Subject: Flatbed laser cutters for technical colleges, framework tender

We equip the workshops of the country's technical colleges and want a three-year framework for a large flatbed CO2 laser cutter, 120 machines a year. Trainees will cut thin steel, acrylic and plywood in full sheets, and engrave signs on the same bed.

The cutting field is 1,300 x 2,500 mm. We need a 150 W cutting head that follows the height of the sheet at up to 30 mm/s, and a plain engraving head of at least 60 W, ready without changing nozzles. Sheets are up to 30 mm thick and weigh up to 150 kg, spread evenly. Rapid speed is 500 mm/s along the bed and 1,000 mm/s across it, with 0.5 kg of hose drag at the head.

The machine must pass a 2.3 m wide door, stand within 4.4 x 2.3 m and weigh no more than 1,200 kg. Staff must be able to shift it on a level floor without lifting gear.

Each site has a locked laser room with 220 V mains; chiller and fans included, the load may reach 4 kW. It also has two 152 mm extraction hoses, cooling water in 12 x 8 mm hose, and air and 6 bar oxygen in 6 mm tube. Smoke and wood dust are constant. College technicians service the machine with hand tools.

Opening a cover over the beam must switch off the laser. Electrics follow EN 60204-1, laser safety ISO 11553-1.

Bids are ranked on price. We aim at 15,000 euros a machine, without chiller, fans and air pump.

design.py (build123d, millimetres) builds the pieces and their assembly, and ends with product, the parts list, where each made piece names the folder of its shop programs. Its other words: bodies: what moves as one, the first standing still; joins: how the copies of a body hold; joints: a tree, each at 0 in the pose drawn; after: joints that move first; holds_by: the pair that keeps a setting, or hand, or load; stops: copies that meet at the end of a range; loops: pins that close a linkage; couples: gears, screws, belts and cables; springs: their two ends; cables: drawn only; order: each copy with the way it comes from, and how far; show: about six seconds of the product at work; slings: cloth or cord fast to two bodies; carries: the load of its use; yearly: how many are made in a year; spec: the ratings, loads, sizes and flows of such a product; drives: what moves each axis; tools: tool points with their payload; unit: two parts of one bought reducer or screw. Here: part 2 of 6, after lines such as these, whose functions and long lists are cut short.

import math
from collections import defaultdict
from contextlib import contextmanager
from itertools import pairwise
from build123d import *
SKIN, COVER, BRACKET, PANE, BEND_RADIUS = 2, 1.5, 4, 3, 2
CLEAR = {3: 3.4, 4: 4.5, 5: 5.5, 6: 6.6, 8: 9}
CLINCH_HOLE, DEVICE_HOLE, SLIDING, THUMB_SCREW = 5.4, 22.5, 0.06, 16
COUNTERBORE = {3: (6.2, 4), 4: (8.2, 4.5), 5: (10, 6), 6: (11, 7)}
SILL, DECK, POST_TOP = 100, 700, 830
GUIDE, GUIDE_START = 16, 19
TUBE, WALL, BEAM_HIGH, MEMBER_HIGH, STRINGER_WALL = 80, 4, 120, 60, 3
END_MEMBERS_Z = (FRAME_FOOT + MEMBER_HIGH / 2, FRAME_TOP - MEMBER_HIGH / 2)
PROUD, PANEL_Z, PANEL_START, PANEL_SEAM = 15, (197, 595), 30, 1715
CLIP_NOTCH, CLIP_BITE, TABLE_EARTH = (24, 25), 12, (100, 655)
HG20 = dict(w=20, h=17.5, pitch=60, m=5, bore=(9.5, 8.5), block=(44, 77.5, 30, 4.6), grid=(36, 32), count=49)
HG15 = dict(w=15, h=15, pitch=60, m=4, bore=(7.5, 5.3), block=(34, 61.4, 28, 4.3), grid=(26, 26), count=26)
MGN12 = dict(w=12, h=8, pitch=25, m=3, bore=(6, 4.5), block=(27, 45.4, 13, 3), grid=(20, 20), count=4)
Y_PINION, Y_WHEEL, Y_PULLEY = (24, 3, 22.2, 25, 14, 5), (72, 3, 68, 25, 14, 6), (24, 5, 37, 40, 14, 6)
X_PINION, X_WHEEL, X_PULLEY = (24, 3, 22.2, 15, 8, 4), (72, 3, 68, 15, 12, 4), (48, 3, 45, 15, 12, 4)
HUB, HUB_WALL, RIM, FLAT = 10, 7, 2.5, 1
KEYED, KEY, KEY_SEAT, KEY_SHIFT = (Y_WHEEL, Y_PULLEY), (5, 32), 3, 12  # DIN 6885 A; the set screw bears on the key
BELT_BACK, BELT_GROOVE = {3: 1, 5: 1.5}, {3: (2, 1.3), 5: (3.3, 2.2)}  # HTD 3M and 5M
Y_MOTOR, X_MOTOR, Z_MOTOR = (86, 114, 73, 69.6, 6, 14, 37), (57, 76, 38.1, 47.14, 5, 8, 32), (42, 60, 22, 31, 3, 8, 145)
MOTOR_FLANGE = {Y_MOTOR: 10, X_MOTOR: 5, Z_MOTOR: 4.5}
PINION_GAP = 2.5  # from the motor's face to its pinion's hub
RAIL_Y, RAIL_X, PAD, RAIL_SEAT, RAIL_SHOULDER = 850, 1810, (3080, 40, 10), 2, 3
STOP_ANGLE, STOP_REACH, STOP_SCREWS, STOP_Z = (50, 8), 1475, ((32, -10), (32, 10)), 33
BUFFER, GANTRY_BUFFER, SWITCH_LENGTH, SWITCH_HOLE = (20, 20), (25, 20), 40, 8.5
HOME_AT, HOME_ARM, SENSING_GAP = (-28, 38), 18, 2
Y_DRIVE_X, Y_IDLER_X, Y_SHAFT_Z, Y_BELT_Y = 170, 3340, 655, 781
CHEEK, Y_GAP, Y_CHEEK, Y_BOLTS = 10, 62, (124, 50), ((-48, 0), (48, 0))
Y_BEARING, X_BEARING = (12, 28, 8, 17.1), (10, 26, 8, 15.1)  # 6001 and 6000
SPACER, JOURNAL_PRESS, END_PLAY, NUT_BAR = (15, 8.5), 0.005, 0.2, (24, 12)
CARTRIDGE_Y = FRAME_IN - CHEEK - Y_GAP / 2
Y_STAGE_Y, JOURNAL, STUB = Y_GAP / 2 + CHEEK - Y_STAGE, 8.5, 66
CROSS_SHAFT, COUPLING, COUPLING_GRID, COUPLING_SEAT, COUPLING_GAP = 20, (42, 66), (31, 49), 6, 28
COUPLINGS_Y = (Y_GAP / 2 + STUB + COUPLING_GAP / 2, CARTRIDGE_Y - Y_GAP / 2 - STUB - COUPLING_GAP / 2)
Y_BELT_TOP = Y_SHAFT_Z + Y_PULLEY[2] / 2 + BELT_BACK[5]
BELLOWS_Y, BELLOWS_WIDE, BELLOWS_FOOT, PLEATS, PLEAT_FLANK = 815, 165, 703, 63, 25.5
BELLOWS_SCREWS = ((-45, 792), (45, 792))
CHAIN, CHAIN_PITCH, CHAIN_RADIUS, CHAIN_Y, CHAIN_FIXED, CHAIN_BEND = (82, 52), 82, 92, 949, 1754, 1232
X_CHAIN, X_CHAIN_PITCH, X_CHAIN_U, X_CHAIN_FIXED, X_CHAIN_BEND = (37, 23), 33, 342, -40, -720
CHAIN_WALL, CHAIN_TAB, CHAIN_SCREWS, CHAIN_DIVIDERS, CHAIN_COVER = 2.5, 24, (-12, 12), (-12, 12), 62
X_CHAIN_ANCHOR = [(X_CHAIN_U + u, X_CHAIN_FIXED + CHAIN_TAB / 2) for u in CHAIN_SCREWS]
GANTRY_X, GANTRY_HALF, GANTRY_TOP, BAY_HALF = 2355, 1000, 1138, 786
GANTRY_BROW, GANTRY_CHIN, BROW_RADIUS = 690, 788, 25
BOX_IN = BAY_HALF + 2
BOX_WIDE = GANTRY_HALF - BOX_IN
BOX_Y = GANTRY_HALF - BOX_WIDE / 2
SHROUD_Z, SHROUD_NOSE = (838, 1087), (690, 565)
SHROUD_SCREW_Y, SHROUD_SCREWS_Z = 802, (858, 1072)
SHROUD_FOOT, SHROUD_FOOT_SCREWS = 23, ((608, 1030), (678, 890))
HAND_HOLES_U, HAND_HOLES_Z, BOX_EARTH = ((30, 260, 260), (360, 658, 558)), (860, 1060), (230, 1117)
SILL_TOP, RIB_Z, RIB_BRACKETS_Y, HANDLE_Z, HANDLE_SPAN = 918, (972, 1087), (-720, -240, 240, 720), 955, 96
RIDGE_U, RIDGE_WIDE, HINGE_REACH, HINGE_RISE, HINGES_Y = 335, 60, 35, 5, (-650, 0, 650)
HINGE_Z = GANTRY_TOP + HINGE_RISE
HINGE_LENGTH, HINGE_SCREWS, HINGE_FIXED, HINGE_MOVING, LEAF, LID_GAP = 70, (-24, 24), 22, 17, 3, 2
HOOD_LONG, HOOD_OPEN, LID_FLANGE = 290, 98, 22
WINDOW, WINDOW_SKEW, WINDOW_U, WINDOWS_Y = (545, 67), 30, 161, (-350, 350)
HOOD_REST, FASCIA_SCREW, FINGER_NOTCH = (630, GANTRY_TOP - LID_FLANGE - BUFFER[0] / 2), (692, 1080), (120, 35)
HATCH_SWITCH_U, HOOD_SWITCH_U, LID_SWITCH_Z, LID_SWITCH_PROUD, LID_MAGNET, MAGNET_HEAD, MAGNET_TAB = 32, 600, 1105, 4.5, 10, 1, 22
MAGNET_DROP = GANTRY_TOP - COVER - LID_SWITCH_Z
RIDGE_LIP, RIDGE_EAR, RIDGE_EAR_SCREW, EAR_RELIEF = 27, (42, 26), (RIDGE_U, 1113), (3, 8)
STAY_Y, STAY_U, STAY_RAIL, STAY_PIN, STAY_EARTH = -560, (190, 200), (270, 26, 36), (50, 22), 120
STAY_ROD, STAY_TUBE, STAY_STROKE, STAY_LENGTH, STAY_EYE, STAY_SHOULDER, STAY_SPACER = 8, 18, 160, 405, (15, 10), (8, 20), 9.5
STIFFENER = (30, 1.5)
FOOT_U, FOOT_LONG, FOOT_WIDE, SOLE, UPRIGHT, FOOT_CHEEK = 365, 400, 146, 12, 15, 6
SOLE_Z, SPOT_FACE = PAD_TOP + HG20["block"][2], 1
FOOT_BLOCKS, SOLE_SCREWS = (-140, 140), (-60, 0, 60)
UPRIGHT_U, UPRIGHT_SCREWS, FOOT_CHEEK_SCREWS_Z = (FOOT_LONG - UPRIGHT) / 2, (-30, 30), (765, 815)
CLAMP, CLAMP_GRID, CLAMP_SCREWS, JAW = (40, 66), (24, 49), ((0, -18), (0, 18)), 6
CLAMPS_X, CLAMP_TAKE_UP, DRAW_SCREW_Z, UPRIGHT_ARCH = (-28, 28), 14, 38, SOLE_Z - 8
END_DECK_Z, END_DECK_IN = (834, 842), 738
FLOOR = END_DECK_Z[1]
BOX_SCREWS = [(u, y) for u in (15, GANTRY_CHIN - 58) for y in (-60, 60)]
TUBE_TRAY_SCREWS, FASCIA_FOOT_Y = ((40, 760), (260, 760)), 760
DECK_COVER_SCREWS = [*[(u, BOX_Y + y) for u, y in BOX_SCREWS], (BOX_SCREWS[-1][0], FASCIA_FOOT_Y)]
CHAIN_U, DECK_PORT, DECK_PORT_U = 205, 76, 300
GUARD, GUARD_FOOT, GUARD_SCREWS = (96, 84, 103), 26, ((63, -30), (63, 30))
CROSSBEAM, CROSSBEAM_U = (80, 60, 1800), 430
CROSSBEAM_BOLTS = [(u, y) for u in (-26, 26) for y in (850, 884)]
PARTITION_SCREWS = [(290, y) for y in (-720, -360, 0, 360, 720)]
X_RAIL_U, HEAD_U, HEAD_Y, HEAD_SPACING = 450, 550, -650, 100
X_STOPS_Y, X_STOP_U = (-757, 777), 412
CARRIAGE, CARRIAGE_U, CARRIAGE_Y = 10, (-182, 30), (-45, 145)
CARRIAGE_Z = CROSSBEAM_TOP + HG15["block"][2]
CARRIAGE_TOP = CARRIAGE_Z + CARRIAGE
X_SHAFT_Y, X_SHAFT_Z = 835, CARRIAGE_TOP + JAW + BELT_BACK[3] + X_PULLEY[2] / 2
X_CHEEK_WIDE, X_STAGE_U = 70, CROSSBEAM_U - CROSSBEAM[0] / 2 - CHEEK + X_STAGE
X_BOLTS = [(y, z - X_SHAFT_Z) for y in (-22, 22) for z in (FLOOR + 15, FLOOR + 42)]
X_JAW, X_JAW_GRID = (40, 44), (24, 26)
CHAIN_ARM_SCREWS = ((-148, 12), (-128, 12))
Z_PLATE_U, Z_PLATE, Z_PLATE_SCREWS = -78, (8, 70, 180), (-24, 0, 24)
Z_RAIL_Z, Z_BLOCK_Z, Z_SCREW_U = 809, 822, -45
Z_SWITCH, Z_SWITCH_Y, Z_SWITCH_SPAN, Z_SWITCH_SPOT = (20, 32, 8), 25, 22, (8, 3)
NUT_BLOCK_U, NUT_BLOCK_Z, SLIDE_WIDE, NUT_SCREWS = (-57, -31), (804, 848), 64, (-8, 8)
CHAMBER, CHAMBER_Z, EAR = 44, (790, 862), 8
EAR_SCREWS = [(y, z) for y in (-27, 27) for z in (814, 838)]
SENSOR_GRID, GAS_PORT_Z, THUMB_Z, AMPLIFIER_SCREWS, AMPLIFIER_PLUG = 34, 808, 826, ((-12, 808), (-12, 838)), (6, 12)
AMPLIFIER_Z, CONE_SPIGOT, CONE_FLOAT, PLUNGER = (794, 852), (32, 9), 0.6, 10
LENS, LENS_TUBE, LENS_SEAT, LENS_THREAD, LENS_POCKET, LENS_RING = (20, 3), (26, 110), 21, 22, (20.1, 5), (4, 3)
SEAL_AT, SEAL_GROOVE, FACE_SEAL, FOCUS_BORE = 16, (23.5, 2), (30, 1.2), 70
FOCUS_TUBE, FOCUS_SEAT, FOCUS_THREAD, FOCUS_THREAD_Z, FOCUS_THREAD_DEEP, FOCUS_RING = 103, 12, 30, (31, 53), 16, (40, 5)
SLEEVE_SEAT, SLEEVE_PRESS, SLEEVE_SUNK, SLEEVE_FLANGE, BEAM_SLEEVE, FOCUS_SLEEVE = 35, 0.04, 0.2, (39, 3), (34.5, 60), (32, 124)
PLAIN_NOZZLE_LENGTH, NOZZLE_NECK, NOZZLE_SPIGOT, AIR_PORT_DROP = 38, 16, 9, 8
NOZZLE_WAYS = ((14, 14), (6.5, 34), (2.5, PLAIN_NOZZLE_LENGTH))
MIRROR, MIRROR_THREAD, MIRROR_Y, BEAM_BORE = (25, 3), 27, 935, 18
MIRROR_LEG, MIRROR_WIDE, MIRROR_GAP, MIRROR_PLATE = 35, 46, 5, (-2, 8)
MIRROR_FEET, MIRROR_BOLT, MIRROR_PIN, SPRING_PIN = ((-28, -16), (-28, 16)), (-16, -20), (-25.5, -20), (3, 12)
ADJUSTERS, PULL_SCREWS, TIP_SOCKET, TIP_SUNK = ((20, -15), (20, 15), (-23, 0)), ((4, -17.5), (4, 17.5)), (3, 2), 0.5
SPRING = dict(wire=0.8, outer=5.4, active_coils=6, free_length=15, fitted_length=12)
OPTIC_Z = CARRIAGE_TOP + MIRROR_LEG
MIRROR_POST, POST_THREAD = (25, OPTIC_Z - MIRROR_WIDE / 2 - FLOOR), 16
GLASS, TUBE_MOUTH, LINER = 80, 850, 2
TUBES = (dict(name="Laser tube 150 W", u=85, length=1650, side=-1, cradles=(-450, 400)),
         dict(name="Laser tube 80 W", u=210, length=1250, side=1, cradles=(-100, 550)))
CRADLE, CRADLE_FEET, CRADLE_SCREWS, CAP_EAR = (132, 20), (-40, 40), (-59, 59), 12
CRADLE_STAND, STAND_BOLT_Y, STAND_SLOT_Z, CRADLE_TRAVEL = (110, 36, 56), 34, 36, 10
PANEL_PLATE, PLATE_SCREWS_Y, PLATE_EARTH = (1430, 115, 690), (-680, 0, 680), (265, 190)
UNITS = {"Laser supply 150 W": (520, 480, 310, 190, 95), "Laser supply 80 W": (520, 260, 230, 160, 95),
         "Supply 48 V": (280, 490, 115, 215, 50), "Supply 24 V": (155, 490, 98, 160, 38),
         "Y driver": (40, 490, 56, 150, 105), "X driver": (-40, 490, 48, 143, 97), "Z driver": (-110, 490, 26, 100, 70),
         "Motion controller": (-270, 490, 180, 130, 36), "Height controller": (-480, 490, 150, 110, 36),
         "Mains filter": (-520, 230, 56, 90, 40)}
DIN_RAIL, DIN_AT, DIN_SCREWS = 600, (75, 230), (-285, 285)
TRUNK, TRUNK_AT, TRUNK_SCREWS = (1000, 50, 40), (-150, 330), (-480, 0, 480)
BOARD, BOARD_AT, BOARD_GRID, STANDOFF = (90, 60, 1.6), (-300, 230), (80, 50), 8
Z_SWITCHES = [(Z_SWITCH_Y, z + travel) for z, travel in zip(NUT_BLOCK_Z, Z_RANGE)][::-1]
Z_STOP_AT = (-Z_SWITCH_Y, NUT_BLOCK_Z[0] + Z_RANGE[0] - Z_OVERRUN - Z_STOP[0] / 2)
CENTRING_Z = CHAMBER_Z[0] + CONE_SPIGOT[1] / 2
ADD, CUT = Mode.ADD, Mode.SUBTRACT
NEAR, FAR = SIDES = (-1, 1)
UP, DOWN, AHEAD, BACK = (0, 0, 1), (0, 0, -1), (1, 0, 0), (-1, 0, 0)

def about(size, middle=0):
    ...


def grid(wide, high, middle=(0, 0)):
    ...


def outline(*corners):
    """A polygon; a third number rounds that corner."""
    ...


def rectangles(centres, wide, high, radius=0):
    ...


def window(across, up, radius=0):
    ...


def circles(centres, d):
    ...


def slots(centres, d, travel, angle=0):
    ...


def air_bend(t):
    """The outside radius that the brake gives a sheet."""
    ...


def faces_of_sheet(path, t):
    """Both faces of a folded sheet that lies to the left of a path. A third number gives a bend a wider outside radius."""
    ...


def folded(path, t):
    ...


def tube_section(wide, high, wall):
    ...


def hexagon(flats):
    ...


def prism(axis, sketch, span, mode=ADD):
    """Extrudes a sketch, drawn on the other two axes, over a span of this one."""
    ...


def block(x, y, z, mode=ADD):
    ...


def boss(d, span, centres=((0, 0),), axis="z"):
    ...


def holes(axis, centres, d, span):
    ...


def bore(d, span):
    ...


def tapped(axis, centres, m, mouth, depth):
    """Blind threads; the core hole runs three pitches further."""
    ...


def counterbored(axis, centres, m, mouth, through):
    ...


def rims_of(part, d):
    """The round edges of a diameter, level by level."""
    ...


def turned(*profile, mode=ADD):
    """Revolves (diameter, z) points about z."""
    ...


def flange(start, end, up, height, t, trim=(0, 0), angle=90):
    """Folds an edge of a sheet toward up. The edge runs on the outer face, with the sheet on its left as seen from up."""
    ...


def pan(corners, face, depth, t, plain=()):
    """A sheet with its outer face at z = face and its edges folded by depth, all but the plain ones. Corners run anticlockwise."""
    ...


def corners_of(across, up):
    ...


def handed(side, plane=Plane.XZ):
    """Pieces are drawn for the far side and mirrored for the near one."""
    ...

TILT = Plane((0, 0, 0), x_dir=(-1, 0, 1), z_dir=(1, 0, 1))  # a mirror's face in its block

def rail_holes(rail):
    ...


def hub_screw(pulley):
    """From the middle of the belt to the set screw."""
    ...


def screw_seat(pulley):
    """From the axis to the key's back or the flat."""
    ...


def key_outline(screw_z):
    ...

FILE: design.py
def shaft(d, bearing, gap, ends, flats=(), keys=()):
    """A pulley seat between two k5 journals; longer ends run on, a little thinner, into a coupling. Flats and keys lie under the set screws."""
    seat, journal, stub = d - 0.05, bearing[0] + JOURNAL_PRESS, bearing[0] - 0.02
    halves = []
    for way, length in zip(SIDES, ends):
        tip = stub if length > JOURNAL else journal
        run_on = [(journal, JOURNAL), (stub, JOURNAL + 1)] if length > JOURNAL else []
        steps = [(seat - 0.6, -END_PLAY), (journal, -END_PLAY), *run_on, (tip, length - 0.5), (tip - 1, length), (0, length)]
        halves.append([(dia, way * (gap / 2 + z)) for dia, z in [(seat, -END_PLAY - 0.3), *steps]])
    with BuildPart() as part:
        turned(*halves[0][::-1], *halves[1])
        for z in flats:
            block((d / 2 - FLAT, d / 2), about(d), about(7, z), CUT)
        for z in keys:
            prism("x", key_outline(z), (d / 2 - KEY_SEAT, d / 2), CUT)
    return part.part


Y_PULLEY_SCREW = Y_BELT_Y - CARTRIDGE_Y - hub_screw(Y_PULLEY)


def make_y_centre_shaft():
    return shaft(Y_WHEEL[4], Y_BEARING, Y_GAP, (STUB, STUB), keys=[Y_STAGE_Y - hub_screw(Y_WHEEL)])


def make_y_drive_shaft():
    return shaft(Y_PULLEY[4], Y_BEARING, Y_GAP, (STUB, JOURNAL), keys=[Y_PULLEY_SCREW])


def make_y_idler_shaft():
    return shaft(Y_PULLEY[4], Y_BEARING, Y_GAP, (JOURNAL, JOURNAL), keys=[Y_PULLEY_SCREW])


def make_x_shaft():
    flats = (X_STAGE_U - CROSSBEAM_U + hub_screw(X_WHEEL), X_RAIL_U - CROSSBEAM_U - hub_screw(X_PULLEY))
    return shaft(X_PULLEY[4], X_BEARING, CROSSBEAM[0], (JOURNAL, JOURNAL), flats)


def make_cross_shaft():
    with BuildPart() as part:
        boss(CROSS_SHAFT, about(COUPLINGS_Y[1] - COUPLINGS_Y[0] - COUPLING_GAP))
    return part.part


def make_stop_bracket():
    """Carries a buffer."""
    leg, t = STOP_ANGLE
    with BuildPart() as part:
        prism("y", outline((0, 0), (leg, 0), (leg, t), (t, t), (t, leg), (0, leg)), about(PAD[1]))
        holes("z", STOP_SCREWS, CLEAR[5], (0, t))
        holes("x", [(0, STOP_Z)], 6, (0, t))
    return part.part


def make_switch_arm():
    """Lies on a stop bracket's foot and holds a home switch under the path of the moving part."""
    (root, back), (inner, outer), tip = about(HOME_ARM + 4, STOP_SCREWS[0][0]), about(HOME_ARM, HOME_AT[1]), HOME_AT[0] - HOME_ARM / 2
    with BuildPart() as part:
        prism("z", outline((root, -PAD[1] / 2, 4), (back, -PAD[1] / 2, 4), (back, outer, 4), (tip, outer, 4), (tip, inner, 4), (root, inner, 4)), about(BRACKET))
        holes("z", STOP_SCREWS, CLEAR[5], about(BRACKET))
        holes("z", [HOME_AT], SWITCH_HOLE, about(BRACKET))
    return part.part


# ---------------------------------------------------------------- gantry feet and crossbeam

SOLE_BLOCK_SCREWS = [p for x in FOOT_BLOCKS for p in grid(*HG20["grid"], (x, RAIL_Y - BELLOWS_Y))]
UPRIGHT_TOPS = [(FOOT_U + end * UPRIGHT_U, BELLOWS_Y + y) for end in SIDES for y in UPRIGHT_SCREWS]


def make_sole():
    half = FOOT_LONG / 2 - UPRIGHT
    fixed, sliding = [[(x, Y_BELT_Y - BELLOWS_Y + y) for _, y in CLAMP_SCREWS] for x in CLAMPS_X]
    with BuildPart() as part:
        block(about(2 * half), about(FOOT_WIDE), (0, SOLE))
        holes("z", SOLE_BLOCK_SCREWS, CLEAR[5], (0, SOLE))
        holes("z", SOLE_BLOCK_SCREWS, COUNTERBORE[5][0], (SOLE - SPOT_FACE, SOLE))
        holes("z", fixed, CLEAR[6], (0, SOLE))
        prism("z", slots(sliding, CLEAR[6], CLAMP_TAKE_UP), (0, SOLE), CUT)
        for end in SIDES:
            tapped("x", [(y, SOLE / 2) for y in SOLE_SCREWS], 6, end * half, -end * 14)
    return part.part


def make_upright():
    top = END_DECK_Z[0]
    with BuildPart() as part:
        block(about(UPRIGHT), about(FOOT_WIDE), (BELLOWS_FOOT + 2, top))
        prism("x", window(about(FOOT_WIDE - 28), (DECK - 10, UPRIGHT_ARCH), 8), about(UPRIGHT), CUT)
        counterbored("x", [(y, SOLE_Z + SOLE / 2) for y in SOLE_SCREWS], 6, UPRIGHT / 2, -UPRIGHT)
        holes("x", BELLOWS_SCREWS, CLEAR[4], about(UPRIGHT))
        tapped("z", [(0, y) for y in UPRIGHT_SCREWS], 6, top, -14)
        for side in SIDES:
            tapped("y", [(0, z) for z in FOOT_CHEEK_SCREWS_Z], 5, side * FOOT_WIDE / 2, -side * 12)
    return part.part


def make_foot_cheek():
    with BuildPart() as part:
        prism("y", window(about(FOOT_LONG), (DECK + GUIDE + 4, END_DECK_Z[0] - 0.5), 3), about(FOOT_CHEEK))
        holes("y", [(end * UPRIGHT_U, z) for end in SIDES for z in FOOT_CHEEK_SCREWS_Z], CLEAR[5], about(FOOT_CHEEK))
    return part.part


def belt_block():
    block(about(CLAMP[0]), about(CLAMP[1]), (0, SOLE_Z - Y_BELT_TOP))
    tapped("z", CLAMP_SCREWS, 6, SOLE_Z - Y_BELT_TOP, -15)
    tapped("z", grid(*CLAMP_GRID), 5, 0, 11)


def make_y_belt_clamp():
    """Holds one end of a Y belt and takes the draw screw."""
    with BuildPart() as part:
        belt_block()
        tapped("x", [(0, DRAW_SCREW_Z)], 6, CLAMP[0] / 2, -23)
    return part.part


def make_y_belt_tensioner():
    """Holds the other end; the draw screw pulls it along the sole's slots, to 350 N in the belt."""
    with BuildPart() as part:
        belt_block()
        holes("x", [(0, DRAW_SCREW_Z)], CLEAR[6], about(CLAMP[0]))
    return part.part


def jaw_grooves(size, pitch):
    count = size[0] // pitch - 1
    return [((k - (count - 1) / 2) * pitch, 0) for k in range(count)]


def belt_jaw(size, screws, m, pitch, round_root=False):
    """The belt lies along x; each of its ends has six teeth or more in the grooves."""
    (wide, deep), row = BELT_GROOVE[pitch], jaw_grooves(size, pitch)
    grooves = slots(row, wide, 2 * deep - wide, 90) if round_root else rectangles(row, wide, 2 * deep)
    with BuildPart() as part:
        prism("z", rectangles([(0, 0)], *size, 2), (0, JAW))
        prism("y", grooves, about(size[1]), CUT)
        holes("z", grid(*screws), CLEAR[m], (0, JAW))
    return part.part


def make_y_belt_jaw():
    return belt_jaw(CLAMP, CLAMP_GRID, 5, Y_PULLEY[1])


def corner_mirrors(tube):
    """The frames of the two mirrors that turn a tube's beam onto the line of the heads."""
    inward, y = Vector(0, -tube["side"], 0), tube["side"] * MIRROR_Y
    return [Plane((u, y, OPTIC_Z), x_dir=way, z_dir=-inward) for u, way in ((tube["u"], BACK), (HEAD_U, AHEAD))]


def mirror_posts(tube, hole=MIRROR_BOLT):
    return [tuple(plane.from_local_coords((hole[0], 0, hole[1])))[:2] for plane in corner_mirrors(tube)]


def end_deck(tube):
    """The floor of an end box: it ties foot, crossbeam, tube tray and mirrors together."""
    thick = (0, END_DECK_Z[1] - END_DECK_Z[0])
    with BuildPart() as part:
        prism("z", window((2, GANTRY_CHIN - 6), (END_DECK_IN, GANTRY_HALF - 2), 4), thick)
        holes("z", [(DECK_PORT_U, CHAIN_Y)], DECK_PORT, thick)
        holes("z", UPRIGHT_TOPS, CLEAR[6], thick)
        holes("z", [(CROSSBEAM_U + u, y) for u, y in CROSSBEAM_BOLTS], 6, thick)
        holes("z", TUBE_TRAY_SCREWS, 5, thick)
        holes("z", [(CHAIN_U + CHAIN_TAB / 2, CHAIN_Y + y) for y in CHAIN_SCREWS], 4, thick)
        with Locations(*[Pos(u, abs(y)) * Rot(X=180) for u, y in mirror_posts(tube)]):
            CounterSinkHole(CLEAR[6] / 2, 6.72, counter_sink_angle=90)
        holes("z", [(u, abs(y)) for u, y in mirror_posts(tube, MIRROR_PIN)], SPRING_PIN[0], thick)
        holes("z", DECK_COVER_SCREWS + [(DECK_PORT_U + u, CHAIN_Y + y) for u, y in GUARD_SCREWS], 4, thick)
        handed(tube["side"])
    return part.part


def make_near_end_deck():
    return end_deck(TUBES[0])


def make_far_end_deck():
    return end_deck(TUBES[1])


def make_hose_guard():
    """Roofs a deck's port and keeps hoses and leads down, out of the beam."""
    half = GUARD[0] / 2
    with BuildPart() as part:
        prism("y", folded([(-half, GUARD[2]), (half, GUARD[2]), (half, 0), (half + GUARD_FOOT, 0)], SKIN), about(GUARD[1]))
        holes("z", GUARD_SCREWS, CLEAR[4], (0, SKIN))
    return part.part


def make_crossbeam():
    wide, high, length = CROSSBEAM
    roof = (high - 8, high)
    with BuildPart() as part:
        prism("y", window(about(wide), (0, high), 2), about(length))
        for side in SIDES:
            prism("y", window((side * 2, side * (wide / 2 - 6)), (4, roof[0]), 3), about(length), CUT)
        holes("z", [(X_RAIL_U - CROSSBEAM_U, y) for y, _ in rail_holes(HG15)], HG15["m"], roof)
        holes("z", [(X_STOP_U - CROSSBEAM_U + u, y + side * dy) for side, y in zip(SIDES, X_STOPS_Y) for dy, u in STOP_SCREWS], 5, roof)
        holes("z", [(u, side * y) for side in SIDES for u, y in CROSSBEAM_BOLTS], CLEAR[6], (0, high))
        for wall in SIDES:
            holes("x", [(side * X_SHAFT_Y + y, X_SHAFT_Z + z - FLOOR) for side in SIDES for y, z in X_BOLTS], 5, (wall * wide / 2, wall * wide / 4))
    return part.part


# ---------------------------------------------------------------- gantry housing

RIDGE = about(RIDGE_WIDE, RIDGE_U)
RIDGE_SCREWS = [(u, y + dy) for u in about(2 * (HINGE_REACH - HINGE_FIXED), RIDGE_U) for y in HINGES_Y for dy in HINGE_SCREWS]
CRADLE_BOLTS = [(tube["u"] + u, y + STAND_BOLT_Y) for tube in TUBES for y in tube["cradles"] for u in CRADLE_FEET]
BOX_PATH = [(GANTRY_CHIN - 70, FLOOR), (GANTRY_CHIN, FLOOR), (GANTRY_BROW, GANTRY_TOP, BROW_RADIUS), (0, GANTRY_TOP), (0, FLOOR), (27, FLOOR)]


def make_tube_tray():
    front, floor = CROSSBEAM_U - CROSSBEAM[0] / 2 - 10, (FLOOR, FLOOR + SKIN)
    with BuildPart() as part:
        prism("y", folded([(PROUD, SILL_TOP), (-PROUD, SILL_TOP), (-PROUD, FLOOR), (front, FLOOR), (front, FLOOR + 25)], SKIN), about(2 * BAY_HALF))
        holes("z", [(u, side * y) for side in SIDES for u, y in TUBE_TRAY_SCREWS], CLEAR[5], floor)
        prism("z", slots([(UPRIGHT_TOPS[0][0], side * BAY_HALF) for side in SIDES], 16, 8, 90), floor, CUT)
        prism("z", slots(CRADLE_BOLTS, CLEAR[6], CRADLE_TRAVEL), floor, CUT)
        holes("z", PARTITION_SCREWS + X_CHAIN_ANCHOR, CLINCH_HOLE, floor)
    return part.part


def make_partition():
    """Parts the tube bay from the head bay; its folded top is the ridge on which both lids hinge. An ear at each end ties the ridge to a bulkhead."""
    web, foot, (ear_long, ear_high), ear_z = RIDGE[0] + SKIN, FLOOR + SKIN, RIDGE_EAR, RIDGE_EAR_SCREW[1]
    path = [(web - 30, foot), (web, foot), (web, GANTRY_TOP - SKIN), (RIDGE[1] - SKIN, GANTRY_TOP - SKIN), (RIDGE[1] - SKIN, GANTRY_TOP - RIDGE_LIP)]
    with BuildPart() as part:
        prism("y", folded(path, SKIN), about(2 * BAY_HALF - 2))
        holes("z", PARTITION_SCREWS, CLEAR[4], (foot, foot + SKIN))
        holes("z", RIDGE_SCREWS, CLINCH_HOLE, (GANTRY_TOP - SKIN, GANTRY_TOP))
        for side in SIDES:
            prism("x", slots([(side * BAY_HALF, z) for z in about(ear_high + EAR_RELIEF[0], ear_z)], *EAR_RELIEF), (RIDGE[0], web), CUT)
            flange(*[(RIDGE[0], side * BOX_IN, z) for z in about(ear_high, ear_z)][::side], AHEAD, ear_long, SKIN)
        holes("y", [RIDGE_EAR_SCREW], CLEAR[5], about(2 * BOX_IN))
    return part.part


def make_hatch():
    """Drawn shut, about its hinge line."""
    rear, top, foot = HINGE_REACH - RIDGE_U, -HINGE_RISE, SILL_TOP - HINGE_Z
    with BuildPart() as part:
        prism("y", folded([(-LID_GAP, top - LID_FLANGE), (-LID_GAP, top), (rear, top), (rear, foot), (rear + PROUD, foot)], COVER), about(2 * BAY_HALF - 2))
        holes("x", [(y + dy, -HINGE_MOVING) for y in HINGES_Y for dy in HINGE_SCREWS], CLEAR[4], (-LID_GAP, -LID_GAP - COVER))
        holes("x", [(y, sum(RIB_Z) / 2 - HINGE_Z) for y in RIB_BRACKETS_Y], CLEAR[5], (rear, rear + COVER))
        holes("x", [(y, HANDLE_Z - HINGE_Z) for y in about(HANDLE_SPAN)], CLEAR[4], (rear, rear + COVER))
    return part.part


def make_spring_rail():
    """Spreads the gas spring's thrust over the tray or the hatch, and carries its earth stud."""
    length, foot, high = STAY_RAIL
    with BuildPart() as part:
        prism("x", folded([(-BRACKET / 2, high), (-BRACKET / 2, 0), (foot - BRACKET / 2, 0)], BRACKET), about(length))
        holes("y", [STAY_PIN], 6.2, about(BRACKET))
        holes("y", [(STAY_EARTH, STAY_PIN[1])], CLEAR[5], about(BRACKET))
    return part.part


def make_hatch_stiffener():
    """Stitch-welded into the hatch's corner between two spring rails, it takes the gas spring's lift to the far end"""
    size, wall = STIFFENER
    with BuildPart() as part:
        prism("y", tube_section(size, size, wall), about(2 * abs(STAY_Y) - BRACKET))
    return part.part


def switch_tab(drop):
    with BuildPart() as part:
        prism("x", folded([(MAGNET_TAB, 0), (0, 0), (0, -drop - MAGNET_TAB / 2)], COVER), about(MAGNET_TAB))
        holes("y", [(0, -drop)], SWITCH_HOLE, (0, COVER))
    return part.part


def make_magnet_tab():
    """Spot-welded under a lid, far from its hinges, or inside an end shroud, it holds the magnet before a switch"""
    return switch_tab(MAGNET_DROP)


def make_switch_tab():
    """Spot-welded inside an end wall, beside its rear opening, it holds the switch before the shroud's magnet"""
    return switch_tab(MAGNET_DROP - PROUD)

def make_hatch_rib():
    with BuildPart() as part:
        pan(corners_of(about(2 * BAY_HALF - 2), about(RIB_Z[1] - RIB_Z[0])), PROUD, -PROUD, COVER)
    return part.part


def make_hood():
    """Drawn shut, about its hinge line."""
    (rear, front), lean = about(WINDOW[1], WINDOW_U), WINDOW_SKEW / 2
    with BuildPart() as part:
        pan(corners_of((LID_GAP, HOOD_LONG), about(2 * BAY_HALF - 2)), -HINGE_RISE, -LID_FLANGE, COVER)
        for y in WINDOWS_Y:
            near, far = about(WINDOW[0], y)
            prism("z", outline((rear, near + lean, 8), (front, near - lean, 8), (front, far - lean, 8), (rear, far + lean, 8)), (0, -LID_FLANGE), CUT)
        holes("x", [(y + dy, -HINGE_MOVING) for y in HINGES_Y for dy in HINGE_SCREWS], CLEAR[4], (LID_GAP, LID_GAP + COVER))
    return part.part


def make_pane():
    with BuildPart() as part:
        prism("z", rectangles([(0, 0)], WINDOW[1] + 30, WINDOW[0] + WINDOW_SKEW + 30, 6), (0, -PANE))
    return part.part


def make_fascia():
    chin, brow = Vector(GANTRY_CHIN, 0, FLOOR), Vector(GANTRY_BROW, 0, GANTRY_TOP)
    slope = (brow - chin).normalized()
    with BuildPart() as part:
        prism("y", folded([*BOX_PATH[:3], (RIDGE_U + HINGE_REACH + HOOD_LONG + 3, GANTRY_TOP)], COVER), about(2 * BOX_IN))
        for side in SIDES:
            ends = [p + Vector(0, side * BOX_IN, 0) for p in (brow - slope * 30, chin + slope * 40)][::side]
            flange(*ends, slope.cross(Vector(0, 1, 0)), 28, COVER, (3, 3))
        # The notch lets a hand under the edge of the shut hood
        notch = Plane(brow - slope * FINGER_NOTCH[1], x_dir=(0, 1, 0), z_dir=slope)
        extrude(notch * rectangles([(0, 0)], FINGER_NOTCH[0], 2 * FINGER_NOTCH[1]), amount=2 * FINGER_NOTCH[1], mode=CUT)
        holes("y", [FASCIA_SCREW], CLEAR[5], about(2 * BOX_IN))
        holes("z", [(BOX_SCREWS[-1][0], side * FASCIA_FOOT_Y) for side in SIDES], CLEAR[4], (FLOOR, FLOOR + COVER))
    return part.part


def make_end_hoop():
    with BuildPart() as part:
        prism("y", folded(BOX_PATH, COVER), about(BOX_WIDE))
        holes("z", BOX_SCREWS, CLEAR[4], (FLOOR, FLOOR + COVER))
        holes("x", [(y, z) for y in about(2 * (BOX_Y - SHROUD_SCREW_Y)) for z in SHROUD_SCREWS_Z], CLINCH_HOLE, (0, COVER))
    return part.part


def make_end_wall():
    """Under the shroud a hand opening lies behind each corner mirror"""
    low, high = HAND_HOLES_Z
    with BuildPart() as part:
        prism("y", outline(*faces_of_sheet(BOX_PATH, COVER)[1][1:5]), about(COVER))
        for rear, chin, brow in HAND_HOLES_U:
            prism("y", outline((rear, low, 12), (chin, low, 12), (brow, high, 12), (rear, high, 12)), about(COVER), CUT)
        holes("y", SHROUD_FOOT_SCREWS, CLINCH_HOLE, about(COVER))
    return part.part


def make_bulkhead():
    with BuildPart() as part:
        prism("y", outline(*faces_of_sheet(BOX_PATH, COVER)[1][1:5]), about(SKIN))
        prism("y", window((27, HEAD_U + 55), (FLOOR - 30, GANTRY_TOP - 40), 20), about(SKIN), CUT)
        holes("y", [HOOD_REST], CLEAR[6], about(SKIN))
        holes("y", [BOX_EARTH], CLEAR[5], about(SKIN))
        holes("y", [FASCIA_SCREW, RIDGE_EAR_SCREW], CLINCH_HOLE, about(SKIN))
        holes("y", [(u, LID_SWITCH_Z) for u in (HATCH_SWITCH_U, HOOD_SWITCH_U)], SWITCH_HOLE, about(SKIN))
    return part.part


def end_shroud(side):
    """The raised cover round the rear corner of an end box; its four screws undo from outside."""
    (low, high), inner, gap, inward = SHROUD_Z, -BOX_WIDE, air_bend(COVER) + 0.5, Vector(0, -1, 0)
    chin, brow = Vector(SHROUD_NOSE[0], PROUD, low), Vector(SHROUD_NOSE[1], PROUD, high)
    slope, ear = (brow - chin).normalized(), PROUD - 3 * COVER
    ahead = slope.cross(inward)
    to_wall = inward * PROUD - ahead * COVER
    with BuildPart() as part:
        prism("z", folded([(chin.X, PROUD), (-PROUD, PROUD, PROUD), (-PROUD, inner)], COVER), SHROUD_Z)
        prism("y", outline((chin.X, low), (chin.X, high), (brow.X, high)), (0, PROUD), CUT)
        flange(chin, brow, inward, PROUD, COVER, (gap, 3 * gap))
        # The nose ends in a foot that lies on the end wall
        flange(brow - slope * 3 * gap + to_wall, chin + slope * gap + to_wall, ahead, SHROUD_FOOT, COVER)
        flange(brow, (1, PROUD, high), inward, PROUD, COVER, (gap, SKIN))
        flange((-PROUD, -1, high), (-PROUD, inner, high), AHEAD, PROUD, COVER, (SKIN, gap))
        flange((-PROUD, inner, high), (-PROUD, inner, low), AHEAD, PROUD, COVER, (gap, 0))
        prism("z", outline((gap, 0), (gap, ear), (-ear, ear, ear - 1), (-ear, 0)), (high - COVER, high))
        holes("x", [(SHROUD_SCREW_Y - GANTRY_HALF, z) for z in SHROUD_SCREWS_Z], CLEAR[4], (-PROUD, COVER - PROUD))
        holes("y", SHROUD_FOOT_SCREWS, CLEAR[5], (0, COVER))
        handed(side)
    return part.part


def make_near_end_shroud():
    return end_shroud(NEAR)


def make_far_end_shroud():
    return end_shroud(FAR)


# ---------------------------------------------------------------- tube and mirror mounts

STAND_FOOT = FLOOR + SKIN - OPTIC_Z
STAND_SCREWS = [(u, STAND_FOOT + STAND_SLOT_Z) for u in CRADLE_FEET]


def make_cradle_stand():
    """Its slots set the tube's height, and those in the tray its place across."""
    face = CRADLE[1] / 2
    with BuildPart() as part:
        prism("x", folded([(face, STAND_FOOT + CRADLE_STAND[2]), (face, STAND_FOOT), (face + CRADLE_STAND[1], STAND_FOOT)], BRACKET), about(CRADLE_STAND[0]))
        prism("y", slots(STAND_SCREWS, CLEAR[6], CRADLE_TRAVEL, 90), (face, face + BRACKET), CUT)
        holes("z", [(u, STAND_BOLT_Y) for u in CRADLE_FEET], CLEAR[6], (STAND_FOOT, STAND_FOOT + BRACKET))
    return part.part


def make_tube_cradle():
    with BuildPart() as part:
        prism("y", window(about(CRADLE[0]), (STAND_FOOT + CRADLE_TRAVEL, -1), 2), about(CRADLE[1]))
        holes("y", [(0, 0)], GLASS + 2 * LINER, about(CRADLE[1]))
        holes("y", STAND_SCREWS, 6, about(CRADLE[1]))
        tapped("z", [(u, 0) for u in CRADLE_SCREWS], 5, -1, -15)
    return part.part


def make_cradle_cap():
    with BuildPart() as part:
        with BuildSketch(Plane.XZ) as arch:
            Circle(GLASS / 2 + 10)
            Rectangle(CRADLE[0], 2 * CAP_EAR)
            fillet(arch.vertices().filter_by(lambda v: abs(v.X) < CRADLE[0] / 2 - 1 and v.Y > 1), 6)
            Circle(GLASS / 2 + LINER, mode=CUT)
        extrude(amount=CRADLE[1] / 2, both=True)
        split(bisect_by=Plane.XY.offset(1))
        holes("z", [(u, 0) for u in CRADLE_SCREWS], CLEAR[5], (0, CAP_EAR))
    return part.part


def make_mirror_block():
    """The beam comes in along +x, meets the mirror at the origin and leaves along -z."""
    leg, top = -MIRROR_LEG, 20
    shoulder = -top - MIRROR_GAP * math.sqrt(2)
    with BuildPart() as part:
        prism("y", outline((leg, leg), (top, leg), (top, shoulder), (shoulder, top), (leg, top)), about(MIRROR_WIDE))
        holes("x", [(0, 0)], BEAM_BORE, (leg, top))
        holes("z", [(0, 0)], BEAM_BORE, (leg, top))
        holes("y", [MIRROR_BOLT], CLEAR[6], about(MIRROR_WIDE))
        for side in SIDES:
            holes("y", [MIRROR_PIN], SPRING_PIN[0], (side * MIRROR_WIDE / 2, side * (MIRROR_WIDE - SPRING_PIN[1] - 1) / 2))
        tapped("z", MIRROR_FEET, 4, leg, 8)
        extrude(TILT.offset(-MIRROR_GAP) * circles(ADJUSTERS[:2], TIP_SOCKET[0]), amount=-TIP_SOCKET[1], mode=CUT)
        for d, depth in ((3, 7), (2.5, 8.5)):
            extrude(TILT.offset(-MIRROR_GAP) * circles(PULL_SCREWS, d), amount=-depth, mode=CUT)
    return part.part


def make_mirror_plate():
    with BuildPart() as part:
        prism("z", window((-29, 27), about(MIRROR_WIDE), 4), MIRROR_PLATE)
        bore(MIRROR[0] - 3, MIRROR_PLATE)
        bore(MIRROR_THREAD - 1, (0, MIRROR_PLATE[1]))
        bore(MIRROR_THREAD, (MIRROR[1] - 1, MIRROR_PLATE[1]))
        holes("z", ADJUSTERS, 4, MIRROR_PLATE)
        holes("z", PULL_SCREWS, CLEAR[3], MIRROR_PLATE)
    return part.part


def make_mirror_spring():
    with BuildPart() as part:
        boss(SPRING["outer"], (0, SPRING["fitted_length"]))
        bore(SPRING["outer"] - 2 * SPRING["wire"], (0, SPRING["fitted_length"]))
    return part.part


POST_PIN = (MIRROR_PIN[0] - MIRROR_BOLT[0], 0)


def make_mirror_post():
    """A spring pin at each end clocks it to the deck, and the mirror block to it."""
    with BuildPart() as part:
        boss(MIRROR_POST[0], (0, MIRROR_POST[1]))
        chamfer(part.edges().filter_by(GeomType.CIRCLE), 0.5)
        for end, inward in ((0, 1), (MIRROR_POST[1], -1)):
            tapped("z", [(0, 0)], 6, end, inward * POST_THREAD)
            holes("z", [POST_PIN], SPRING_PIN[0], (end, end + inward * SPRING_PIN[1] / 2))
    return part.part


# ---------------------------------------------------------------- carriage and heads

X_BLOCKS = [(X_RAIL_U - HEAD_U, y) for y in (0, HEAD_SPACING)]
X_BLOCK_SCREWS = [p for middle in X_BLOCKS for p in grid(*HG15["grid"], middle)]
X_JAW_AT = (X_RAIL_U - HEAD_U, HEAD_SPACING / 2)
HEAD_MIRROR_SCREWS = [(u, y) for along, u in MIRROR_FEET for y in (along, HEAD_SPACING - along)]
Z_PLATE_TOPS = [(Z_PLATE_U + Z_PLATE[0] / 2, y) for y in Z_PLATE_SCREWS]
Z_MOTOR_SCREWS = grid(Z_MOTOR[3], Z_MOTOR[3], (Z_SCREW_U, 0))
Z_SWITCH_SCREWS = [(y, z + dz) for y, z in Z_SWITCHES for dz in about(Z_SWITCH_SPAN)]


def make_carriage_plate():
    thick, heads = (0, CARRIAGE), [(0, 0), (0, HEAD_SPACING)]
    with BuildPart() as part:
        prism("z", window(CARRIAGE_U, CARRIAGE_Y, 4), thick)
        prism("z", window((-72, -30), (42, 128), 8), thick, CUT)
        holes("z", heads, SLEEVE_SEAT, thick)
        holes("z", heads, SLEEVE_FLANGE[0] + 0.5, (CARRIAGE - SLEEVE_FLANGE[1] - SLEEVE_SUNK, CARRIAGE))
        chamfer(rims_of(part, SLEEVE_SEAT)[-1], 0.5)
        holes("z", [(Z_SCREW_U, 0)], Z_MOTOR[2] + 0.2, thick)
        holes("z", Z_MOTOR_SCREWS, CLEAR[3], thick)
        counterbored("z", X_BLOCK_SCREWS + Z_PLATE_TOPS, 4, CARRIAGE, -CARRIAGE)
        holes("z", HEAD_MIRROR_SCREWS, CLEAR[4], thick)
        holes("z", [*grid(*X_JAW_GRID[::-1], X_JAW_AT), *CHAIN_ARM_SCREWS], 4, thick)
    return part.part


def make_x_belt_jaw():
    """Its grooves are round."""
    return belt_jaw(X_JAW, X_JAW_GRID, 4, X_PULLEY[1], round_root=True)


def make_chain_arm():
    chain = X_CHAIN_U - HEAD_U
    with BuildPart() as part:
        prism("z", window((chain - 22, CHAIN_ARM_SCREWS[1][0] + 9), (-3, CHAIN_TAB + 3), 4), (0, BRACKET))
        holes("z", CHAIN_ARM_SCREWS, CLEAR[4], (0, BRACKET))
        holes("z", [(chain + u, CHAIN_TAB / 2) for u in CHAIN_SCREWS], 4, (0, BRACKET))
    return part.part


def make_z_plate():
    thick = (0, Z_PLATE[0])
    with BuildPart() as part:
        block(thick, about(Z_PLATE[1]), (-Z_PLATE[2], 0))
        holes("x", [(0, Z_RAIL_Z + z - CARRIAGE_Z) for z, _ in rail_holes(MGN12)], 3, thick)
        holes("x", [(y, z - CARRIAGE_Z) for y, z in Z_SWITCH_SCREWS], 3, thick)
        holes("x", [(Z_STOP_AT[0], Z_STOP_AT[1] - CARRIAGE_Z)], 5, thick)
        tapped("z", [(Z_PLATE[0] / 2, y) for y in Z_PLATE_SCREWS], 4, 0, -12)
    return part.part


def make_nut_block():
    with BuildPart() as part:
        block(NUT_BLOCK_U, about(SLIDE_WIDE), NUT_BLOCK_Z)
        holes("z", [(Z_SCREW_U, 0)], 10.5, NUT_BLOCK_Z)
        tapped("z", [(Z_SCREW_U, y) for y in NUT_SCREWS], 3, NUT_BLOCK_Z[1], -8)
        counterbored("x", grid(*MGN12["grid"], (0, Z_BLOCK_Z)), 3, NUT_BLOCK_U[1], NUT_BLOCK_U[0] - NUT_BLOCK_U[1])
        tapped("x", EAR_SCREWS, 4, NUT_BLOCK_U[1], -10)
    return part.part


def make_lens_chamber():
    """The focus tube screws into its top; the cutting gas enters under the lens; two screws and two plungers centre the sensor cone in its foot."""
    back, half, (foot, top) = NUT_BLOCK_U[1], CHAMBER / 2, CHAMBER_Z
    with BuildPart() as part:
        block((back, half), about(CHAMBER), CHAMBER_Z)
        block((back, back + EAR), about(SLIDE_WIDE), CHAMBER_Z)
        bore(LENS_TUBE[0], CHAMBER_Z)
        bore(FOCUS_THREAD, (top, top - FOCUS_THREAD_DEEP))
        bore(FOCUS_THREAD - 1, (top, top - FOCUS_THREAD_DEEP - 2))
        bore(CONE_SPIGOT[0] + 2 * CONE_FLOAT, (foot, foot + CONE_SPIGOT[1]))
        bore(FACE_SEAL[0], (foot, foot + CONE_SPIGOT[1] + FACE_SEAL[1]))
        chamfer(rims_of(part, LENS_TUBE[0])[-1], 0.5)
        holes("x", EAR_SCREWS, CLEAR[4], (back, back + EAR))
        holes("x", [(0, GAS_PORT_Z)], 5, (0, half))
        holes("x", [(0, CENTRING_Z)], 4, (back, half))
        holes("y", [(0, CENTRING_Z)], 4, about(CHAMBER))
        tapped("z", grid(SENSOR_GRID, SENSOR_GRID), 3, foot, 8)
        tapped("y", AMPLIFIER_SCREWS, 3, half, -7)
    return part.part


def sleeve(d, length):
    """Its collar is pressed into the carriage plate, up to the flange."""
    (flange_d, flange_t), collar = SLEEVE_FLANGE, SLEEVE_SEAT + SLEEVE_PRESS
    turned((0, 0), (flange_d, 0), (flange_d, -flange_t), (collar, -flange_t), (collar, -CARRIAGE), (d, -CARRIAGE - 2), (d, 0.5 - length), (d - 1, -length), (0, -length))


def make_beam_sleeve():
    """The focus tube of the mixed head runs free in it."""
    with BuildPart() as part:
        sleeve(*BEAM_SLEEVE)
        bore(FOCUS_THREAD + 1, (0, -BEAM_SLEEVE[1]))
    return part.part


def make_focus_sleeve():
    """The lens tube of the plain head slides in it and is set by a thumb screw."""
    d, length = FOCUS_SLEEVE
    with BuildPart() as part:
        sleeve(d, length)
        bore(LENS_TUBE[0] - 2, (0, -length))
        bore(LENS_TUBE[0], (FOCUS_BORE - length, -length))
        holes("x", [(0, THUMB_Z - CARRIAGE_TOP + SLEEVE_SUNK)], 4, (0, d))
    return part.part


def lens_barrel(length, seat):
    """A tube with a pocket that centres the lens, and the thread of its ring."""
    d = LENS_TUBE[0] - SLIDING
    turned((BEAM_BORE, 0), (d - 1, 0), (d, 0.5), (d, length - 0.5), (d - 1, length), (BEAM_BORE, length))
    bore(LENS_POCKET[0], (0, seat))
    bore(LENS_THREAD - 1, (0, seat - LENS_POCKET[1]))
    bore(LENS_THREAD, (0, lens_thread_depth(seat)))


def lens_thread_depth(seat):
    return seat - LENS_POCKET[1] - 1.5


def make_lens_tube():
    with BuildPart() as part:
        lens_barrel(LENS_TUBE[1], LENS_SEAT)
    return part.part


def make_focus_tube():
    """Carries the mixed head's lens; it is turned by a knurl above its thread."""
    (low, high), d = FOCUS_THREAD_Z, LENS_TUBE[0] - 1
    with BuildPart() as part:
        lens_barrel(FOCUS_TUBE, FOCUS_SEAT)
        turned((d, low), (FOCUS_THREAD - 1.4, low), (FOCUS_THREAD, low + 0.7), (FOCUS_THREAD, high - 0.7), (FOCUS_THREAD - 1.4, high), (d, high))
        turned(*corners_of((SEAL_GROOVE[0], LENS_TUBE[0]), about(SEAL_GROOVE[1], SEAL_AT)), mode=CUT)
    return part.part


def make_focus_ring():
    """Knurled; it locks the focus tube against the lens chamber."""
    with BuildPart() as part:
        boss(FOCUS_RING[0], (0, FOCUS_RING[1]))
        chamfer(part.edges().filter_by(GeomType.CIRCLE), 0.5)
        bore(FOCUS_THREAD, (0, FOCUS_RING[1]))
    return part.part


def make_plain_nozzle():
    d, tip = LENS_TUBE[0], -PLAIN_NOZZLE_LENGTH
    with BuildPart() as part:
        turned((0, tip), (6, tip), (d, -NOZZLE_NECK), (d, 0), (LENS_THREAD - 1.6, 0), (LENS_THREAD - 1.6, 2), (LENS_THREAD, 2),
               (LENS_THREAD, NOZZLE_SPIGOT - 0.7), (LENS_THREAD - 1.4, NOZZLE_SPIGOT), (0, NOZZLE_SPIGOT))
        for way, depth in NOZZLE_WAYS:
            bore(way, (NOZZLE_SPIGOT, -depth))
        block((d / 2 - FLAT, d), about(d), about(11, -AIR_PORT_DROP), CUT)
        holes("x", [(0, -AIR_PORT_DROP)], 5, (0, d))
    return part.part


# ---------------------------------------------------------------- cabinet

UNIT_SCREWS = [(across, z) for across, up, _, high, _ in UNITS.values() for z in about(high + 14, up)]
DIN_RAIL_SCREWS = [(DIN_AT[0] + x, DIN_AT[1]) for x in DIN_SCREWS]
TRUNKING_SCREWS = [(TRUNK_AT[0] + x, TRUNK_AT[1]) for x in TRUNK_SCREWS]
PLATE_SCREWS = [(y, z) for y in PLATE_SCREWS_Y for z in END_MEMBERS_Z]


def make_electrical_plate():
    with BuildPart() as part:
        prism("z", window(about(PANEL_PLATE[0]), PANEL_PLATE[1:], 6), (0, -SKIN))
        holes("z", [*PLATE_SCREWS, PLATE_EARTH], CLEAR[5], (0, -SKIN))
        holes("z", UNIT_SCREWS + TRUNKING_SCREWS + DIN_RAIL_SCREWS, CLINCH_HOLE, (0, -SKIN))
        holes("z", grid(*BOARD_GRID, BOARD_AT), 4.2, (0, -SKIN))
    return part.part


def make_interlock_board():
    with BuildPart() as part:
        block(about(BOARD[0]), about(BOARD[1]), (0, BOARD[2]))
        holes("z", grid(*BOARD_GRID), 3.2, (0, BOARD[2]))
    return part.part


# ---------------------------------------------------------------- standard parts

CAP_HEAD = {3: (5.5, 2.5), 4: (7, 3), 5: (8.5, 4), 6: (10, 5), 8: (13, 6)}
BUTTON_HEAD = {3: (5.7, 1.65, 2), 4: (7.6, 2.2, 2.5), 5: (9.5, 2.75, 3), 6: (10.5, 3.3, 4)}


def make_cap_screw(m, length):
    d, key = CAP_HEAD[m]
    with BuildPart() as part:
        turned((0, -length), (m, -length), (m, 0), (d, 0), (d, m - 0.3), (d - 0.6, m), (0, m))
        prism("z", hexagon(key), (m / 2, m), CUT)
    return part.part


def make_button_screw(m, length):
    d, high, key = BUTTON_HEAD[m]
    with BuildPart() as part:
        turned((0, -length), (m, -length), (m, 0), (d, 0), (d, 0.15 * high), (0.9 * d, 0.4 * high), (0.45 * d, high), (0, high))
        prism("z", hexagon(key), (0.4 * high, high), CUT)
    return part.part


def make_flange_screw(m, length):
    with BuildPart() as part:
        add(make_button_screw(m, length))
        boss(3 * m, (0, 0.8))
    return part.part


def make_countersunk_screw(m, length):
    with BuildPart() as part:
        turned((0, -length), (m, -length), (m, -0.62 * m), (2.24 * m, 0), (0, 0))
        prism("z", hexagon(BUTTON_HEAD[m][2]), (-0.4 * m, 0), CUT)
    return part.part


def make_set_screw(m, length):
    with BuildPart() as part:
        turned((0, -length), (m - 1.2, -length), (m, 0.6 - length), (m, 0), (0, 0))
        prism("z", hexagon(m / 2), (-2.5, 0), CUT)
    return part.part


def make_shoulder_screw():
    d, long = STAY_SHOULDER[0] - 0.03, STAY_SHOULDER[1]
    with BuildPart() as part:
        turned((0, -11), (6, -11), (6, 0), (d, 0), (d, long), (13, long), (13, long + 5.5), (0, long + 5.5))
        prism("z", hexagon(4), (long + 2, long + 5.5), CUT)
    return part.part


def make_thumb_screw():
    with BuildPart() as part:
        turned((0, 0), (2, 0), (4, 1), *[(d, THUMB_SCREW + z) for d, z in ((4, 0), (10, 0), (10, 5), (9, 6), (0, 6))])
    return part.part


def make_nut(m, flats, high):
    with BuildPart() as part:
        prism("z", hexagon(flats), (0, high))
        bore(m, (0, high))
    return part.part


def make_clinch_nut():
    with BuildPart() as part:
        turned((4, -0.9), (CLINCH_HOLE, -0.9), (CLINCH_HOLE, 0), (7.9, 0), (7.9, 2), (4, 2))
    return part.part


def make_ring(inside, outside, high):
    with BuildPart() as part:
        boss(outside, (0, high))
        bore(inside, (0, high))
    return part.part


def make_disc(d, high):
    with BuildPart() as part:
        boss(d, (0, high))
    return part.part


def make_lock_ring(thread, high, spigot=0):
    with BuildPart() as part:
        boss(thread - 2, (-spigot, high))
        boss(thread, (0, high))
        bore(thread - 5, (-spigot, high))
        block(about(thread), about(1.5), (high - 1, high), CUT)
    return part.part


def make_spring_plunger():
    """About the tip of its pin."""
    with BuildPart() as part:
        turned((0, 0), (1.8, 0), (1.8, 1), (4, 1), (4, PLUNGER), (0, PLUNGER))
        prism("z", hexagon(2), (PLUNGER - 2, PLUNGER), CUT)
    return part.part


def make_o_ring(inside):
    with BuildPart() as part:
        Torus((inside + 1.5) / 2, 0.75)
    return part.part


def make_grommet(hole, wall):
    rim, way, lip = hole + 2.5, hole - 5, 1.5
    with BuildPart() as part:
        turned((way, lip), (rim, lip), (rim, 0), (hole, 0), (hole, -wall), (rim, -wall), (hole, -wall - lip), (way, -wall - lip))
    return part.part


def make_tube_plug():
    """Its ribs are drawn as one smooth wall"""
    inside = TUBE - 2 * WALL
    with BuildPart() as part:
        prism("z", rectangles([(0, 0)], inside, inside, WALL), (0, -20))
        prism("z", rectangles([(0, 0)], inside - 6, inside - 6, WALL), (-3, -20), CUT)
    return part.part


def make_edge_liner():
    """Lines the mouth of a top beam where the cables come out."""
    wide, high = TUBE - 2 * WALL, BEAM_HIGH - 2 * WALL
    with BuildPart() as part:
        prism("x", tube_section(wide, high, LINER), (-17, 3))
        block((-17, 3), about(wide), (high / 2 - 20, high), CUT)
    return part.part


def make_earth_lug():
    with BuildPart() as part:
        boss(10, (0, 1))
        boss(5, (-18, -4), [(0, 2.6)], "y")
        bore(5.3, (0, 1))
        bore(11, (1, 6))
    return part.part


def make_work_clip():
    """Earths the sheet for the height sensor; drawn parked on the edge of a comb."""
    with BuildPart() as part:
        prism("y", outline((-3, -CLIP_BITE), (3, -CLIP_BITE), (7, 12), (12, 45), (9, 45), (0, 16), (-9, 45), (-12, 45), (-7, 12)), about(14))
        block(about(SKIN), about(14), (-CLIP_BITE, 0), CUT)
    return part.part


# ---------------------------------------------------------------- bought mechanics

def make_levelling_foot():
    with BuildPart() as part:
        turned((0, 0), (80, 0), (80, 8), (34, 22), (16, 22), (16, 130), (0, 130))
        prism("z", hexagon(24), (22, 36))
    return part.part


def make_castor():
    trail, axle = 22, -54
    with BuildPart() as part:
        boss(12, (0, 20))
        prism("z", hexagon(22), (0, -7))
        boss(56, (-7, -18))
        for side in SIDES:
            prism("y", outline((-20, -17), (22, -17), (trail + 12, axle - 9, 8), (trail - 10, axle - 9, 8)), (side * 14, side * 18))
        boss(63, about(28), [(trail, axle)], "y")
    return part.part


def rail_section(rail, play=0):
    half, high = rail["w"] / 2 + play, rail["h"] + play
    side = [(half, 0), (half, 0.3 * high), (0.8 * half, 0.42 * high), (0.8 * half, 0.6 * high), (half, 0.72 * high), (half, high)]
    return outline(*side, *[(-y, z) for y, z in side[::-1]])


def make_rail(rail):
    with BuildPart() as part:
        prism("x", rail_section(rail), about(rail["count"] * rail["pitch"]))
        holes("z", rail_holes(rail), CLEAR[rail["m"]], (0, rail["h"]))
        holes("z", rail_holes(rail), rail["bore"][0], (rail["h"] - rail["bore"][1], rail["h"]))
    return part.part


def make_rail_block(rail):
    wide, long, high, gap = rail["block"]
    with BuildPart() as part:
        block(about(0.68 * long), about(wide), (gap, high))
        block(about(long), about(wide - 1), (gap, high - 1))
        prism("x", rail_section(rail, 0.02), about(long), CUT)
        holes("z", grid(*rail["grid"]), rail["m"], (high, high - rail["m"] - 1))
    return part.part


def make_motor(motor):
    """The small frame has tapped holes; the larger ones have plain holes, with room for a screw's head behind the flange."""
    frame, long, pilot, square, m, d, _ = motor
    with BuildPart() as part:
        prism("z", rectangles([(0, 0)], frame - 1, frame - 1, frame / 5), (0, -long))
        for end in ((0, -12), (10 - long, -long)):
            prism("z", rectangles([(0, 0)], frame, frame, 4), end)
        boss(pilot, (0, 2))
        boss(12, (0, frame / 2 + 5), [(0, 8 - long)], "x")
        bore(d + 0.1, (2, 3 - long))
        bore(frame / 2 + 0.5, (-14, 14 - long))
        holes("z", grid(square, square), m if motor == Z_MOTOR else CLEAR[m], (0, -MOTOR_FLANGE[motor]))
        if motor != Z_MOTOR:
            notch = frame - square + 2 * m
            prism("z", rectangles(grid(frame, frame), notch, notch, m), (-MOTOR_FLANGE[motor], -long), CUT)
    return part.part


def make_rotor(motor, flat=True):
    frame, long, *_, d, reach = motor
    with BuildPart() as part:
        boss(d, (3.1 - long, reach))
        boss(frame / 2, (-14.1, 14.1 - long))
        if flat:
            block((d / 2 - FLAT, d), about(d), (PINION_GAP + 1, reach), CUT)
    return part.part


def make_pulley(pulley):
    """About the middle of its belt, with the hub toward -z. A reducer's pulleys have one flange each, on opposite sides, so that the belt slides on."""
    teeth, pitch, d, belt, hole, m = pulley
    face = belt / 2 + RIM
    with BuildPart() as part:
        with BuildSketch():
            Circle(d / 2)
            with PolarLocations(d / 2 - 0.1 * pitch, teeth, 180 / teeth):
                Circle(0.3 * pitch, mode=CUT)
        extrude(amount=belt / 2 + 1, both=True)
        for side in SIDES if pulley in (Y_PULLEY, X_PULLEY) else SIDES[:1]:
            boss(d + 6, (side * (belt / 2 + 1), side * face))
        boss(hole + 2 * HUB_WALL, (-face, -face - HUB))
        bore(hole, (face, -face - HUB))
        if pulley in KEYED:
            block((0, screw_seat(pulley) + 0.3), about(KEY[0]), (face, -face - HUB), CUT)
        holes("x", [(0, -hub_screw(pulley))], m, (0, d))
    return part.part


def make_coupling(cap=None):
    """Two screws draw a cap shut on the stub (-z), and two another on the cross shaft (+z); each shaft has 1 of room at its end.

    The two hubs and the preloaded spider between their jaws are drawn as one body
    """
    d, long = COUPLING
    hub = COUPLING_GAP / 2 - 1
    with BuildPart() as part:
        boss(d, about(long))
        chamfer(part.edges().filter_by(GeomType.CIRCLE), 0.5)
        for end, size in zip(SIDES, (Y_BEARING[0], CROSS_SHAFT)):
            bore(size, (end * hub, end * long))
        if cap:
            block((1, -d), about(d), about(long), CUT)
            block(about(d), about(d), (cap * COUPLING_GAP / 2, -cap * long), CUT)
            holes("x", grid(*COUPLING_GRID), CLEAR[5], (0, d))
            holes("x", grid(*COUPLING_GRID), 9, (COUPLING_SEAT, d))
        else:
            for end in SIDES:
                block((-1, d), about(d), (end * hub, end * long), CUT)
            holes("x", grid(*COUPLING_GRID), 5, about(d))
    return part.part


def make_parallel_key():
    with BuildPart() as part:
        prism("x", key_outline(0), (0, KEY[0]))
    return part.part


def make_belt(first, second, centres):
    """Round a pulley at the origin and one along x; the belt's own teeth are left off"""
    def loop(grow):
        a, b = first[2] / 2 + grow, second[2] / 2 + grow
        slope = math.asin((a - b) / centres)
        across, up = math.sin(slope), math.cos(slope)
        with BuildSketch() as sketch:
            with BuildLine():
                rear = ThreePointArc((a * across, a * up), (-a, 0), (a * across, -a * up))
                front = ThreePointArc((centres + b * across, -b * up), (centres + b, 0), (centres + b * across, b * up))
                Line(rear @ 1, front @ 0)
                Line(front @ 1, rear @ 0)
            make_face()
        return sketch.sketch

    with BuildPart() as part:
        prism("z", loop(BELT_BACK[first[1]]), about(first[3]))
        prism("z", loop(0), about(first[3]), CUT)
    return part.part


def make_lead_nut():
    with BuildPart() as part:
        turned((8.06, -11.5), (10.2, -11.5), (10.2, 0), (22, 0), (22, 3.5), (8.06, 3.5))
        holes("z", [(0, y) for y in NUT_SCREWS], CLEAR[3], (0, 3.5))
    return part.part

def make_buffer(d, high):
    with BuildPart() as part:
        turned((0, -10), (6, -10), (6, 0), (d, 0), (d - 2, high, 2), (0, high))
    return part.part
